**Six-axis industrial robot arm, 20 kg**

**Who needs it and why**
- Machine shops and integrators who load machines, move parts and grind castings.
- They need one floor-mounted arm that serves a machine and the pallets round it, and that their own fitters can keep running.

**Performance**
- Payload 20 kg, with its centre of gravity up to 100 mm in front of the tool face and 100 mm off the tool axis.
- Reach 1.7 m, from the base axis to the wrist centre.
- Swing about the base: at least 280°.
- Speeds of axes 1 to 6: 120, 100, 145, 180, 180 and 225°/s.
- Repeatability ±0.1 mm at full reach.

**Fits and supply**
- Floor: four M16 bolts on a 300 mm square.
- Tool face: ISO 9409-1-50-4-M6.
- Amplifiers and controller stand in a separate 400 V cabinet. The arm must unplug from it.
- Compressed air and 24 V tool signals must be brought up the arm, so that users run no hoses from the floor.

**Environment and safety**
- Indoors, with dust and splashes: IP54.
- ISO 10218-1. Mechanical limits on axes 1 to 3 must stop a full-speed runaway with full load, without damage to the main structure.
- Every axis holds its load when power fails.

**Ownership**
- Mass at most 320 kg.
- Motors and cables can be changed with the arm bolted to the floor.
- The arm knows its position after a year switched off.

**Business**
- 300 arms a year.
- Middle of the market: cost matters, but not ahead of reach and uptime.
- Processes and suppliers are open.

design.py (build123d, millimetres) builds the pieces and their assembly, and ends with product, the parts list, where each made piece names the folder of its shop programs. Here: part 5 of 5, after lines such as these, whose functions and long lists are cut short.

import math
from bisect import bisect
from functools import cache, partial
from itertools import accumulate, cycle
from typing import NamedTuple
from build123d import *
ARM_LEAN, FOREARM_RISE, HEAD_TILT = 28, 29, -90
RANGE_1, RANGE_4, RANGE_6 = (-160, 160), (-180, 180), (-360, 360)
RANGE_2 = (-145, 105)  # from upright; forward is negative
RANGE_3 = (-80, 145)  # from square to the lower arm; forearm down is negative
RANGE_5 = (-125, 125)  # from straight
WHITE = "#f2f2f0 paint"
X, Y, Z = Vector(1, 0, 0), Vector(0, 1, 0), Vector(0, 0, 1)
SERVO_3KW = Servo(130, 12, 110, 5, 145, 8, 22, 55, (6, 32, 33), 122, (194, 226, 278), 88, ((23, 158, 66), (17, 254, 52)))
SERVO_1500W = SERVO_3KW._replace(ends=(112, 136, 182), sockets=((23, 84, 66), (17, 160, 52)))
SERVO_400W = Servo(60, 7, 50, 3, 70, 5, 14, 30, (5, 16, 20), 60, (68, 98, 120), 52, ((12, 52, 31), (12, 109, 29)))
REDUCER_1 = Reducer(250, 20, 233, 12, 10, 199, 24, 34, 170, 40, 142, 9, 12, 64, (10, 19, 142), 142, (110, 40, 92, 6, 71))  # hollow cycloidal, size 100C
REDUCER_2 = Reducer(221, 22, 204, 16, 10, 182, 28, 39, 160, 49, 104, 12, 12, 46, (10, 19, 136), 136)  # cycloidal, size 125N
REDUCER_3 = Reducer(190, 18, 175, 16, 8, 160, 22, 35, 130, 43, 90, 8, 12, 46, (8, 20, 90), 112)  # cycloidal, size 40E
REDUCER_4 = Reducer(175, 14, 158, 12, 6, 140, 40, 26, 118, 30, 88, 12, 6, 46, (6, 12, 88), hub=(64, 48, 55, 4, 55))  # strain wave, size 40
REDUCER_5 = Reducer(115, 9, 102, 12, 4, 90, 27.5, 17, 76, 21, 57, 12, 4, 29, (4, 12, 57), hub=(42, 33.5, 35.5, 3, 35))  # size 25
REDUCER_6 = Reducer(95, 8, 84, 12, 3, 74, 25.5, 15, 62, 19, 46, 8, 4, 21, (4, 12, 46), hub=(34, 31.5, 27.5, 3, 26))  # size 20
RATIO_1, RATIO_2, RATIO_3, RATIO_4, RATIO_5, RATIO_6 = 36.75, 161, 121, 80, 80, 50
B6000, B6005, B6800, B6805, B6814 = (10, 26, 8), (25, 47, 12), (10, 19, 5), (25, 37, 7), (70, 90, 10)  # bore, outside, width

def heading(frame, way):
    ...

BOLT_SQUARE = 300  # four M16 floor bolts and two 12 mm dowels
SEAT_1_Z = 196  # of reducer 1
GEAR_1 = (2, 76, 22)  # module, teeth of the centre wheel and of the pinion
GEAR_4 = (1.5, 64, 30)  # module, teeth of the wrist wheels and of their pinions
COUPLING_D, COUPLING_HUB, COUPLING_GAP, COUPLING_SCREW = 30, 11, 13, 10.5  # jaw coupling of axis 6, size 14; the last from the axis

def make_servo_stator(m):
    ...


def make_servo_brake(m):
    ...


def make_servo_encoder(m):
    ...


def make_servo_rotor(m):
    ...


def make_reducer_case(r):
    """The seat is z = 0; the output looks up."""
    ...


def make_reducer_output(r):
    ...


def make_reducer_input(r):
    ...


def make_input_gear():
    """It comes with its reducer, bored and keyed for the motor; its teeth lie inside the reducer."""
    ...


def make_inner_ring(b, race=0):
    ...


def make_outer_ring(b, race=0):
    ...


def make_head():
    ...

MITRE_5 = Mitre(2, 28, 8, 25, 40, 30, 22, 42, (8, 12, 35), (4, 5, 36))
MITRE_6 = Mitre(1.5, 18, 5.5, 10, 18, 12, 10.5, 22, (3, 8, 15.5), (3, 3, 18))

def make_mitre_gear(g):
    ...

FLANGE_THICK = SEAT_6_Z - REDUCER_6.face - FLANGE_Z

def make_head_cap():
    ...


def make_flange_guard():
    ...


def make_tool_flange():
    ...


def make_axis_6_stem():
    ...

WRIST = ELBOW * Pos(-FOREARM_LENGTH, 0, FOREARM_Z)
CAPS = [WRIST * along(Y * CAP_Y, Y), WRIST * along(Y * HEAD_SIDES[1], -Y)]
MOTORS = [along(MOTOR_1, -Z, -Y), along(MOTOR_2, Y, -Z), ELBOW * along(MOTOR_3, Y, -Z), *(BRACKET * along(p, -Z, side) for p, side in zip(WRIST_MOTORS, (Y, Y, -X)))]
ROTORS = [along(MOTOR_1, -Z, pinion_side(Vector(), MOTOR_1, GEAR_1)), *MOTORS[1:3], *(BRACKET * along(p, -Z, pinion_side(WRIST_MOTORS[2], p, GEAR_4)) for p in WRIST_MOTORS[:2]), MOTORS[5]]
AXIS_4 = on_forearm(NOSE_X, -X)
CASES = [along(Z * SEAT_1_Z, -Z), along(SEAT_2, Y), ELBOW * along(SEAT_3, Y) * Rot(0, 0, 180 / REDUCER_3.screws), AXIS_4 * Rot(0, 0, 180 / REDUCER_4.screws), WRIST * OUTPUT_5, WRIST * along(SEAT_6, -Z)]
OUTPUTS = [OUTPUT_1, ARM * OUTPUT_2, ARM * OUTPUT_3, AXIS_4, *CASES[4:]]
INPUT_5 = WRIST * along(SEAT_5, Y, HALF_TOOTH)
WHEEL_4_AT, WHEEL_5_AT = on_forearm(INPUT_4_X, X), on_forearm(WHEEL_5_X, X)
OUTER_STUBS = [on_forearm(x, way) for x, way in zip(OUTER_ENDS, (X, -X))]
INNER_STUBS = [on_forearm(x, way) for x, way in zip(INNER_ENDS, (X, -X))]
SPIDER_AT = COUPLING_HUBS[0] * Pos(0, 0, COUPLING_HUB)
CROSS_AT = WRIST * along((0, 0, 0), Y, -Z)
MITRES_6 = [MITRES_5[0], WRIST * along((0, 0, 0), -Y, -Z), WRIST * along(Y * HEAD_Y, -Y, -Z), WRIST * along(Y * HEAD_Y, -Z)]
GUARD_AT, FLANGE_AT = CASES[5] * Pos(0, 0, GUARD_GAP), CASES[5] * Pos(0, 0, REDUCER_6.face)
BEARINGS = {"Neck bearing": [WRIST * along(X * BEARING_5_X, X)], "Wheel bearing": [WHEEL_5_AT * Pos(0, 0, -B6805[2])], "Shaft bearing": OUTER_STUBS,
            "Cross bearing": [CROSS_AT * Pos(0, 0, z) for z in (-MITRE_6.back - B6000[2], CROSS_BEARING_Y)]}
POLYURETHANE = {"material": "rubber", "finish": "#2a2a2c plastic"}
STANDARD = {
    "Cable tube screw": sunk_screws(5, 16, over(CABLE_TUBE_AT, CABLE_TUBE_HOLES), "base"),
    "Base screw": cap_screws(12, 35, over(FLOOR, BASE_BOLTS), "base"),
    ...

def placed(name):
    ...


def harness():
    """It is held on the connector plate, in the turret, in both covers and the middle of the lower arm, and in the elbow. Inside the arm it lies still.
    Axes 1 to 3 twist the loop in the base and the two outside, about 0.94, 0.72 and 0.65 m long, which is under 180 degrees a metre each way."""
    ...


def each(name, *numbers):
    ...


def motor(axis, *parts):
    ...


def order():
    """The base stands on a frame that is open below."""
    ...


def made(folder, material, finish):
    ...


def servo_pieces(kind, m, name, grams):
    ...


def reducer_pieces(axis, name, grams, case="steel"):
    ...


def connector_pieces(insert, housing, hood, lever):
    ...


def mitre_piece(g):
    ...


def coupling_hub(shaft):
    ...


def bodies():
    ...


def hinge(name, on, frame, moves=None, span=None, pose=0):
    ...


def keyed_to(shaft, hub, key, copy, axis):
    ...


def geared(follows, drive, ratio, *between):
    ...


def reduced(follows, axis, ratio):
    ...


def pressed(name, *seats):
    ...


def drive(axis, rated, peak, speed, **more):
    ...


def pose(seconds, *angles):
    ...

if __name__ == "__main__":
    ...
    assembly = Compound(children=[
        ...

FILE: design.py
        *[at * make_mitre_gear(MITRE_6) for at in MITRES_6],  # Axis 6 mitre gear
        WRIST * make_head(),  # Head-1
        CAPS[1] * make_head_cap(),  # Head cap-1
        MITRES_6[3] * make_axis_6_stem(),  # Axis 6 stem-1
        GUARD_AT * make_flange_guard(),  # Flange guard-1
        FLANGE_AT * make_tool_flange(),  # Tool flange-1
        *[at * make_servo_stator(SERVO_3KW) for at in MOTORS[:2]],  # Main motor stator
        *[at * make_servo_brake(SERVO_3KW) for at in MOTORS[:2]],  # Main motor brake
        *[at * make_servo_encoder(SERVO_3KW) for at in MOTORS[:2]],  # Main motor encoder
        *[at * make_servo_rotor(SERVO_3KW) for at in ROTORS[:2]],  # Main motor rotor
        MOTORS[2] * make_servo_stator(SERVO_1500W),  # Elbow motor stator-1
        MOTORS[2] * make_servo_brake(SERVO_1500W),  # Elbow motor brake-1
        MOTORS[2] * make_servo_encoder(SERVO_1500W),  # Elbow motor encoder-1
        ROTORS[2] * make_servo_rotor(SERVO_1500W),  # Elbow motor rotor-1
        *[at * make_servo_stator(SERVO_400W) for at in MOTORS[3:]],  # Wrist motor stator
        *[at * make_servo_brake(SERVO_400W) for at in MOTORS[3:]],  # Wrist motor brake
        *[at * make_servo_encoder(SERVO_400W) for at in MOTORS[3:]],  # Wrist motor encoder
        *[at * make_servo_rotor(SERVO_400W) for at in ROTORS[3:]],  # Wrist motor rotor
        CASES[0] * make_reducer_case(REDUCER_1),  # Reducer 1 case-1
        OUTPUTS[0] * make_reducer_output(REDUCER_1),  # Reducer 1 output-1
        CASES[0] * make_reducer_input(REDUCER_1),  # Reducer 1 input-1
        CASES[1] * make_reducer_case(REDUCER_2),  # Reducer 2 case-1
        OUTPUTS[1] * make_reducer_output(REDUCER_2),  # Reducer 2 output-1
        ROTORS[1] * make_input_gear(),  # Reducer 2 input-1
        CASES[2] * make_reducer_case(REDUCER_3),  # Reducer 3 case-1
        OUTPUTS[2] * make_reducer_output(REDUCER_3),  # Reducer 3 output-1
        ROTORS[2] * make_input_gear(),  # Reducer 3 input-1
        CASES[3] * make_reducer_case(REDUCER_4),  # Reducer 4 case-1
        OUTPUTS[3] * make_reducer_output(REDUCER_4),  # Reducer 4 output-1
        AXIS_4 * make_reducer_input(REDUCER_4),  # Reducer 4 input-1
        CASES[4] * make_reducer_case(REDUCER_5),  # Reducer 5 case-1
        OUTPUTS[4] * make_reducer_output(REDUCER_5),  # Reducer 5 output-1
        INPUT_5 * make_reducer_input(REDUCER_5),  # Reducer 5 input-1
        CASES[5] * make_reducer_case(REDUCER_6),  # Reducer 6 case-1
        OUTPUTS[5] * make_reducer_output(REDUCER_6),  # Reducer 6 output-1
        CASES[5] * make_reducer_input(REDUCER_6),  # Reducer 6 input-1
        *[at * make_inner_ring(B6005) for at in BEARINGS["Neck bearing"]],  # Neck bearing inner ring
        *[at * make_outer_ring(B6005) for at in BEARINGS["Neck bearing"]],  # Neck bearing outer ring
        *[at * make_inner_ring(B6805) for at in BEARINGS["Wheel bearing"]],  # Wheel bearing inner ring
        *[at * make_outer_ring(B6805) for at in BEARINGS["Wheel bearing"]],  # Wheel bearing outer ring
        *[at * make_inner_ring(B6800) for at in BEARINGS["Shaft bearing"]],  # Shaft bearing inner ring
        *[at * make_outer_ring(B6800) for at in BEARINGS["Shaft bearing"]],  # Shaft bearing outer ring
        *[at * make_inner_ring(B6000) for at in BEARINGS["Cross bearing"]],  # Cross bearing inner ring
        *[at * make_outer_ring(B6000) for at in BEARINGS["Cross bearing"]],  # Cross bearing outer ring
        *placed("Cable tube screw"),  # Cable tube screw
        *placed("Base screw"),  # Base screw
        *placed("Earth screw"),  # Earth screw
        *placed("Earth washer"),  # Earth washer
        *placed("Earth lock washer"),  # Earth lock washer
        *placed("Connector plate screw"),  # Connector plate screw
        *placed("Floor cover screw"),  # Floor cover screw
        *placed("Socket gasket"),  # Socket gasket
        *placed("Socket washer"),  # Socket washer
        *placed("Socket screw"),  # Socket screw
        *placed("Base clip"),  # Base clip
        *placed("Signal clip"),  # Signal clip
        *placed("Base clip screw"),  # Base clip screw
        *placed("Air fitting"),  # Air fitting
        *placed("Standoff"),  # Standoff
        *placed("Board screw"),  # Board screw
        *placed("Battery screw"),  # Battery screw
        *placed("Base buffer"),  # Base buffer
        *placed("Main dowel"),  # Main dowel
        *placed("Grease O-ring"),  # Grease O-ring
        *placed("Cable tube O-ring"),  # Cable tube O-ring
        *placed("Cable tube seal"),  # Cable tube seal
        *placed("Harness grip"),  # Harness grip
        *placed("Reducer 1 O-ring"),  # Reducer 1 O-ring
        *placed("Reducer 2 O-ring"),  # Reducer 2 O-ring
        *placed("Reducer 3 O-ring"),  # Reducer 3 O-ring
        *placed("Reducer 1 screw"),  # Reducer 1 screw
        *placed("Centre wheel screw"),  # Centre wheel screw
        *placed("Motor O-ring"),  # Motor O-ring
        *placed("Motor 1 screw"),  # Motor 1 screw
        *placed("Warning plate"),  # Warning plate
        *placed("Motor 2 screw"),  # Motor 2 screw
        *placed("Motor 3 screw"),  # Motor 3 screw
        *placed("Motor key"),  # Motor key
        *placed("Pinion washer"),  # Pinion washer
        *placed("Pinion screw"),  # Pinion screw
        *placed("Input gear screw"),  # Input gear screw
        *placed("Power plug"),  # Power plug
        *placed("Encoder plug"),  # Encoder plug
        *placed("Wrist power plug"),  # Wrist power plug
        *placed("Wrist encoder plug"),  # Wrist encoder plug
        *placed("Reducer 2 screw"),  # Reducer 2 screw
        *placed("Turret clip"),  # Turret clip
        *placed("Turret clip screw"),  # Turret clip screw
        *placed("Cable entry"),  # Cable entry
        *placed("Elbow entry"),  # Elbow entry
        *placed("Plug ring"),  # Plug ring
        *placed("Grease plug"),  # Grease plug
        *placed("Output O-ring"),  # Output O-ring
        *placed("Shoulder screw"),  # Shoulder screw
        *placed("Elbow screw"),  # Elbow screw
        *placed("Elbow dowel"),  # Elbow dowel
        *placed("Shoulder buffer"),  # Shoulder buffer
        *placed("Elbow buffer"),  # Elbow buffer
        *placed("Arm clip"),  # Arm clip
        *placed("Arm clip screw"),  # Arm clip screw
        *placed("Earth lug"),  # Earth lug
        *placed("Arm earth lock washer"),  # Arm earth lock washer
        *placed("Arm earth screw"),  # Arm earth screw
        *placed("Arm cover screw"),  # Arm cover screw
        *placed("Hatch screw"),  # Hatch screw
        *placed("Reducer 3 screw"),  # Reducer 3 screw
        *placed("Reducer 4 O-ring"),  # Reducer 4 O-ring
        *placed("Reducer 5 O-ring"),  # Reducer 5 O-ring
        *placed("Reducer 6 O-ring"),  # Reducer 6 O-ring
        *placed("Reducer 4 screw"),  # Reducer 4 screw
        *placed("Axis 4 dowel"),  # Axis 4 dowel
        *placed("Axis 4 wheel screw"),  # Axis 4 wheel screw
        *placed("Wheel seal"),  # Wheel seal
        *placed("Bracket dowel"),  # Bracket dowel
        *placed("Bracket screw"),  # Bracket screw
        *placed("Wrist motor screw"),  # Wrist motor screw
        *placed("Wrist motor key"),  # Wrist motor key
        *placed("Wrist pinion washer"),  # Wrist pinion washer
        *placed("Wrist pinion screw"),  # Wrist pinion screw
        *placed("Coupling screw"),  # Coupling screw
        *placed("Lid screw"),  # Lid screw
        *placed("Harness gland"),  # Harness gland
        *placed("Motor 3 gland"),  # Motor 3 gland
        *placed("Signal socket"),  # Signal socket
        *placed("Collar screw"),  # Collar screw
        *placed("Forearm screw"),  # Forearm screw
        *placed("Neck dowel"),  # Neck dowel
        *placed("Neck screw"),  # Neck screw
        *placed("Cartridge O-ring"),  # Cartridge O-ring
        *placed("Sleeve O-ring"),  # Sleeve O-ring
        *placed("Seal track"),  # Seal track
        *placed("Neck seal"),  # Neck seal
        *placed("Axis 5 key"),  # Axis 5 key
        *placed("Axis 6 key"),  # Axis 6 key
        *placed("Axis 5 shim"),  # Axis 5 shim
        *placed("Axis 6 shim"),  # Axis 6 shim
        *placed("Cross shaft washer"),  # Cross shaft washer
        *placed("Cross shaft screw"),  # Cross shaft screw
        *placed("Axis 5 circlip"),  # Axis 5 circlip
        *placed("Axis 5 mitre set screw"),  # Axis 5 mitre set screw
        *placed("Axis 6 mitre set screw"),  # Axis 6 mitre set screw
        *placed("Hub screw"),  # Hub screw
        *placed("Reducer 5 screw"),  # Reducer 5 screw
        *placed("Cap O-ring"),  # Cap O-ring
        *placed("Knuckle cap screw"),  # Knuckle cap screw
        *placed("Head screw"),  # Head screw
        *placed("Retainer washer"),  # Retainer washer
        *placed("Retainer screw"),  # Retainer screw
        *placed("Head cap screw"),  # Head cap screw
        *placed("Stem screw"),  # Stem screw
        *placed("Guard screw"),  # Guard screw
        *placed("Wrist dowel"),  # Wrist dowel
        *placed("Flange screw"),  # Flange screw
    ])

    IRON, CAST, BAR, GEAR, SHEET_STEEL = "ductile iron", "aluminium A356", "aluminium 6061-T6", "case-hardening steel 16MnCr5", "steel DC01"
    RUBBER = ("rubber EPDM", "black rubber")
    POWER_INSERT = "frame with earth contact and four module places: two modules CD of 3 poles 40 A 830 V and 4 poles 10 A, one double module EEE of 20 poles 16 A 500 V"
    SIGNAL_INSERT = "crimp insert 72 DD of 72 poles and earth, 10 A 250 V"
    product = {
        "name": "HSR-JR620 six-axis industrial robot arm",
        "yearly": 300,
        "pieces": {
            "Base": made("base", IRON, WHITE), "Turret": made("turret", IRON, WHITE), "Lower arm": made("lower_arm", IRON, WHITE),
            "Elbow housing": made("elbow_housing", CAST, WHITE), "Forearm": made("forearm", CAST, WHITE), "Knuckle": made("knuckle", CAST, WHITE), "Head": made("head", CAST, WHITE),
            "Collar": made("collar", BAR, WHITE), "Knuckle cap": made("knuckle_cap", BAR, WHITE), "Head cap": made("head_cap", BAR, WHITE), "Flange guard": made("flange_guard", BAR, WHITE),
            "Pinion cartridge": made("pinion_cartridge", BAR, "aluminium"), "Seal sleeve": made("seal_sleeve", BAR, "aluminium"), "Motor bracket": made("motor_bracket", BAR, "aluminium"),
            "Tool flange": made("tool_flange", "steel C45", "blackened steel"), "Cable tube": made("cable_tube", "steel C45", "steel"),
            "Stop pin": made("stop_pin", "structural steel S355", "blackened steel"), "Turret pin": made("stop_pin", "structural steel S355", WHITE),  # the same, painted over with the turret
            "Centre wheel": made("centre_wheel", GEAR, "steel"), "Axis 1 pinion": made("axis_1_pinion", GEAR, "steel"), "Wrist pinion": made("wrist_pinion", GEAR, "steel"),
            "Axis 4 pinion": made("axis_4_pinion", GEAR, "steel"), "Axis 4 wheel": made("axis_4_wheel", GEAR, "steel"), "Axis 5 wheel": made("axis_5_wheel", GEAR, "steel"),
            "Outer shaft": made("outer_shaft", "structural steel S355", "steel"), "Outer stub": made("outer_stub", "structural steel S355", "steel"),
            "Inner shaft": made("inner_shaft", "structural steel S355", "steel"), "Inner stub": made("inner_stub", "structural steel S355", "steel"),
            "Cross shaft": made("cross_shaft", "steel C45", "steel"), "Axis 5 hub": made("axis_5_hub", "steel C45", "steel"), "Axis 6 stem": made("axis_6_stem", "steel C45", "steel"),
            "Connector plate": made("connector_plate", "mild steel S235", WHITE), "Arm cover": made("arm_cover", SHEET_STEEL, WHITE), "Arm hatch": made("arm_hatch", SHEET_STEEL, WHITE),
            "Elbow lid": made("elbow_lid", SHEET_STEEL, WHITE), "Floor cover": made("floor_cover", SHEET_STEEL, WHITE),
            "Plate gasket": made("plate_gasket", *RUBBER), "Lid gasket": made("lid_gasket", *RUBBER),
            "Floor gasket": made("floor_gasket", *RUBBER), "Cover gasket": made("cover_gasket", *RUBBER), "Hatch gasket": made("hatch_gasket", *RUBBER),
            "Battery board": made("battery_board", "FR4", "green plastic"),
            **servo_pieces("Main", SERVO_3KW, "AC servo motor 130, 3 kW 400 V 6.5 A, 9.55 N m at 3000 rpm, 24 V brake of 20 N m, shaft seal, absolute encoder", (7600, 1900, 600, 2900)),
            **servo_pieces("Elbow", SERVO_1500W, "AC servo motor 130, 1.5 kW 400 V 3.5 A, 4.77 N m at 3000 rpm, 24 V brake of 12 N m, shaft seal, absolute encoder", (4400, 1500, 550, 1550)),
            **servo_pieces("Wrist", SERVO_400W, "AC servo motor 60, 400 W 400 V 1.4 A, 1.27 N m, 6000 rpm at most, 24 V brake of 1.5 N m, shaft seal, absolute encoder", (800, 380, 120, 300)),
            **reducer_pieces(1, "hollow cycloidal reducer, size 100C, 36.75 to 1, 980 N m, with its main bearings", (8500, 9800, 1200)),
            **reducer_pieces(2, "cycloidal reducer, size 125N, 161 to 1, 1225 N m, with its main bearings and input gear", (6600, 6700, 600)),
            **reducer_pieces(3, "cycloidal reducer, size 40E, 121 to 1, 412 N m, with its main bearings and input gear", (4500, 4800, 600)),
            **reducer_pieces(4, "sealed strain wave gearbox with a hollow input shaft and crossed roller bearing, size 40, ratio 80, 206 N m", (5236, 1540, 660), WHITE),
            **reducer_pieces(5, "sealed strain wave gearbox with a hollow input shaft and crossed roller bearing, size 25, ratio 80, 63 N m", (1428, 420, 200)),
            **reducer_pieces(6, "sealed strain wave gearbox with a hollow input shaft and crossed roller bearing, size 20, ratio 50, 25 N m", (980, 280, 120)),
            "Axis 5 mitre gear": mitre_piece(MITRE_5), "Axis 6 mitre gear": mitre_piece(MITRE_6),
            "Shaft coupling hub": coupling_hub(MITRE_6.bore), "Motor coupling hub": coupling_hub(SERVO_400W.shaft),
            "Coupling spider": {"bought": "spider of a backlash-free jaw coupling, size 14, polyurethane, 98 Shore A", **POLYURETHANE},
            **{f"Centre bearing {ring} ring": {"bought": "deep groove ball bearing 6814, {} x {} x {}".format(*B6814), "material": "bearing steel 100Cr6", "finish": "steel", "grams": grams} for ring, grams in (("inner", 60), ("outer", 75))},
            **{f"{name} {ring} ring": {"bought": f"BEARING {number}"} for name, number in zip(BEARINGS, (6005, 6805, 6800, 6000)) for ring in ("inner", "outer")},  # all are sealed, 2RS
            **connector_pieces(POWER_INSERT, "Harness socket", "Harness hood", "Hood lever"), **connector_pieces(SIGNAL_INSERT, "Encoder socket", "Encoder hood", "Encoder hood lever"),
            "Battery": {"bought": "encoder back-up battery 3.6 V 5.2 Ah, two lithium thionyl chloride cells in a case with a keyed plug", "material": "ABS", "finish": "black plastic", "grams": 55},
            **{name: {"bought": part.bought, **part.more} for name, part in STANDARD.items()}},
        "bodies": bodies(),
        "joins": [*([f"{kind} stub-{k}", f"{kind} shaft-1", "weld"] for kind in ("Outer", "Inner") for k in (1, 2)),
                  *pressed("Main dowel", "Base-1", "Lower arm-1"), *pressed("Elbow dowel", "Lower arm-1"), ["Turret pin-1", "Turret-1", "press"], ["Stop pin-1", "Lower arm-1", "press"], *pressed("Bracket dowel", "Elbow housing-1"),
                  *pressed("Axis 4 dowel", "Collar-1"), *pressed("Neck dowel", "Knuckle-1"), *pressed("Wrist dowel", "Head-1", "Tool flange-1"),
                  *pressed("Cable tube seal", "Turret-1"), *pressed("Neck seal", "Seal sleeve-1"), *pressed("Harness grip", "Turret-1"), *pressed("Harness gland", "Elbow housing-1"),
                  *pressed("Wheel seal", "Axis 4 wheel-1"), *pressed("Seal track", "Outer stub-1", "Outer stub-2"),
                  *([f"Shaft bearing inner ring-{k}", f"Inner stub-{k}", "press"] for k in (1, 2)), ["Cross bearing inner ring-1", "Cross shaft-1", "press"],
                  ["Centre bearing inner ring-1", "Centre wheel-1", "press"],  # these four have k5 seats
                  ["Shaft coupling hub-1", "Inner stub-2", "clamp"], ["Motor coupling hub-1", *motor(6, "rotor"), "clamp"]],
        "joints": [hinge("axis 1", "base", Pos(0, 0, SEAT_1_Z), "turret", RANGE_1), hinge("axis 2", "turret", CASES[1], "arm", RANGE_2, ARM_LEAN),
                   hinge("axis 3", "arm", CASES[2], "elbow", RANGE_3, FOREARM_RISE - ARM_LEAN), hinge("axis 4", "elbow", AXIS_4, "forearm", RANGE_4),
                   hinge("axis 5", "forearm", CASES[4], "head", RANGE_5, HEAD_TILT), hinge("axis 6", "head", CASES[5], "flange", RANGE_6),
                   hinge("input 1", "turret", CASES[0]), hinge("rotor 1", "turret", ROTORS[0]), hinge("rotor 2", "turret", ROTORS[1]), hinge("rotor 3", "elbow", ROTORS[2]),
                   hinge("input 4", "elbow", AXIS_4), hinge("rotor 4", "elbow", ROTORS[3]),
                   hinge("input 5", "forearm", CASES[4]), hinge("shaft 5", "forearm", OUTER_STUBS[0]), hinge("wheel 5", "elbow", WHEEL_5_AT), hinge("rotor 5", "elbow", ROTORS[4]),
                   hinge("input 6", "head", CASES[5]), hinge("cross shaft", "head", CROSS_AT), hinge("cross gear", "forearm", CROSS_AT), hinge("shaft 6", "forearm", INNER_STUBS[0]), hinge("rotor 6", "elbow", ROTORS[5])],
        "loops": [keyed_to("shaft 5", "wheel 5", "Axis 5 key", 2, WHEEL_5_AT), keyed_to("cross shaft", "cross gear", "Axis 6 key", 3, CROSS_AT),
                  {"between": ["shaft 6", "rotor 6"], "at": list((SPIDER_AT * Pos(COUPLING_D / 2 - 3, 0, COUPLING_GAP / 2)).position), "axis": list(heading(SPIDER_AT, Z))}],
        "couples": [reduced("input 1", 1, RATIO_1), geared("rotor 1", "input 1", -GEAR_1[1] / GEAR_1[2], "Axis 1 pinion-1", "Centre wheel-1"),
                    reduced("rotor 2", 2, RATIO_2), reduced("rotor 3", 3, -RATIO_3),
                    reduced("input 4", 4, -RATIO_4), geared("rotor 4", "input 4", -GEAR_4[1] / GEAR_4[2], "Axis 4 pinion-1", "Axis 4 wheel-1"),
                    reduced("input 5", 5, -RATIO_5), geared("shaft 5", "input 5", -1, *each("Axis 5 mitre gear", 1, 2)), geared("rotor 5", "wheel 5", GEAR_4[1] / GEAR_4[2], "Wrist pinion-1", "Axis 5 wheel-1"),
                    reduced("input 6", 6, -RATIO_6), geared("cross shaft", "input 6", 1, *each("Axis 6 mitre gear", 3, 4)), geared("shaft 6", "cross gear", 1, *each("Axis 6 mitre gear", 1, 2))],
        "drives": [drive(1, 900, 2400, 120), drive(2, 1225, 3062, 100), drive(3, 412, 1029, 145), drive(4, 118, 304, 180),
                   drive(5, 63, 137, 180, **{"with": "axis 4"}), drive(6, 25, 56, 225, **{"with": "axis 5"})],  # motor 6 turns with axis 4 as well
        "tools": [{"on": "Tool flange-1", "at": list((FLANGE_AT * Pos(0, 0, FLANGE_THICK)).position), "payload_kg": 20}],
        # Supply, from the cabinet through two sockets whose inserts don't mate with each other; the cabinet's two-channel stop circuit cuts the drives and drops the brakes.
        # Harness socket: motors 1 and 2 have a CD module each, phases on its 40 A poles and brake on two of its 10 A poles; phases and brakes of motors 3 to 6 fill the EEE module.
        #   Earth cores and screens of the power cables are crimped into one tail, on the frame's earth contact, which meets first.
        # Encoder socket: a pole for each core of the six encoder cables and of cable 14, and one for each of their screens.
        # 400 V three-phase from one amplifier each: motors 1 and 2, 6.5 A and 20 A peak, on 1.5 mm2 (cables 1, 3); motor 3, 3.5 A and 11 A peak, on 1 mm2 (cable 5);
        #   motors 4 to 6, 1.4 A and 4.2 A peak, on 0.5 mm2 (cables 7, 9, 11). Each is screened and has an earth core, which earths the motor's link too.
        # Earth: the cabinet's earth cable goes under the screw on the base; cable 15, 2.5 mm2, runs from the harness socket's earth contact to the lower arm. Nothing beyond axis 4 is wired.
        # 24 V, 4 A from the cabinet's brake relays: a pair in each power cable, 0.9 A for brakes 1 to 3 and 0.3 A for brakes 4 to 6.
        # 5 V, 0.15 A from each amplifier's encoder input, with its data pair: cables 2, 4, 6, 8, 10, 12.
        # For the tool, to the elbow lid: air at 7 bar from the connector plate (hose 13), and 24 V, 2 A with six signals from the cabinet (cable 14).
        # 3.6 V, 0.3 mA from the battery (cable 16) through the battery board to the encoders' battery pins of the encoder socket (cable 17).
        # 18 and 19 are the slit conduits, against chafing, round the loops at shoulder and elbow; 20 is the woven sleeve inside the lower arm.
        "cables": harness(),
        "order": order(),
        "show": [pose(1.4, 50, -62, -30, 0, 63, 0), pose(0.6, 50, -74, -28, 0, 73, 90), pose(0.6, 50, -50, -25, 0, 50, 90), pose(1.6, -120, -40, -5, 90, 130, -120),
                 pose(0.7, -120, -58, 8, 90, 100, -240), pose(1.4, 0, 0, 0, 0, 0, 0)],
        "stands": False,
        "mounted": ["Base-1"],
        "spec": {"grams": 273000, "ip": 54, "mates": [["Tool flange-1", "PCD 50"], ["Base-1", f"holes {BOLT_SQUARE}"]]},
    }
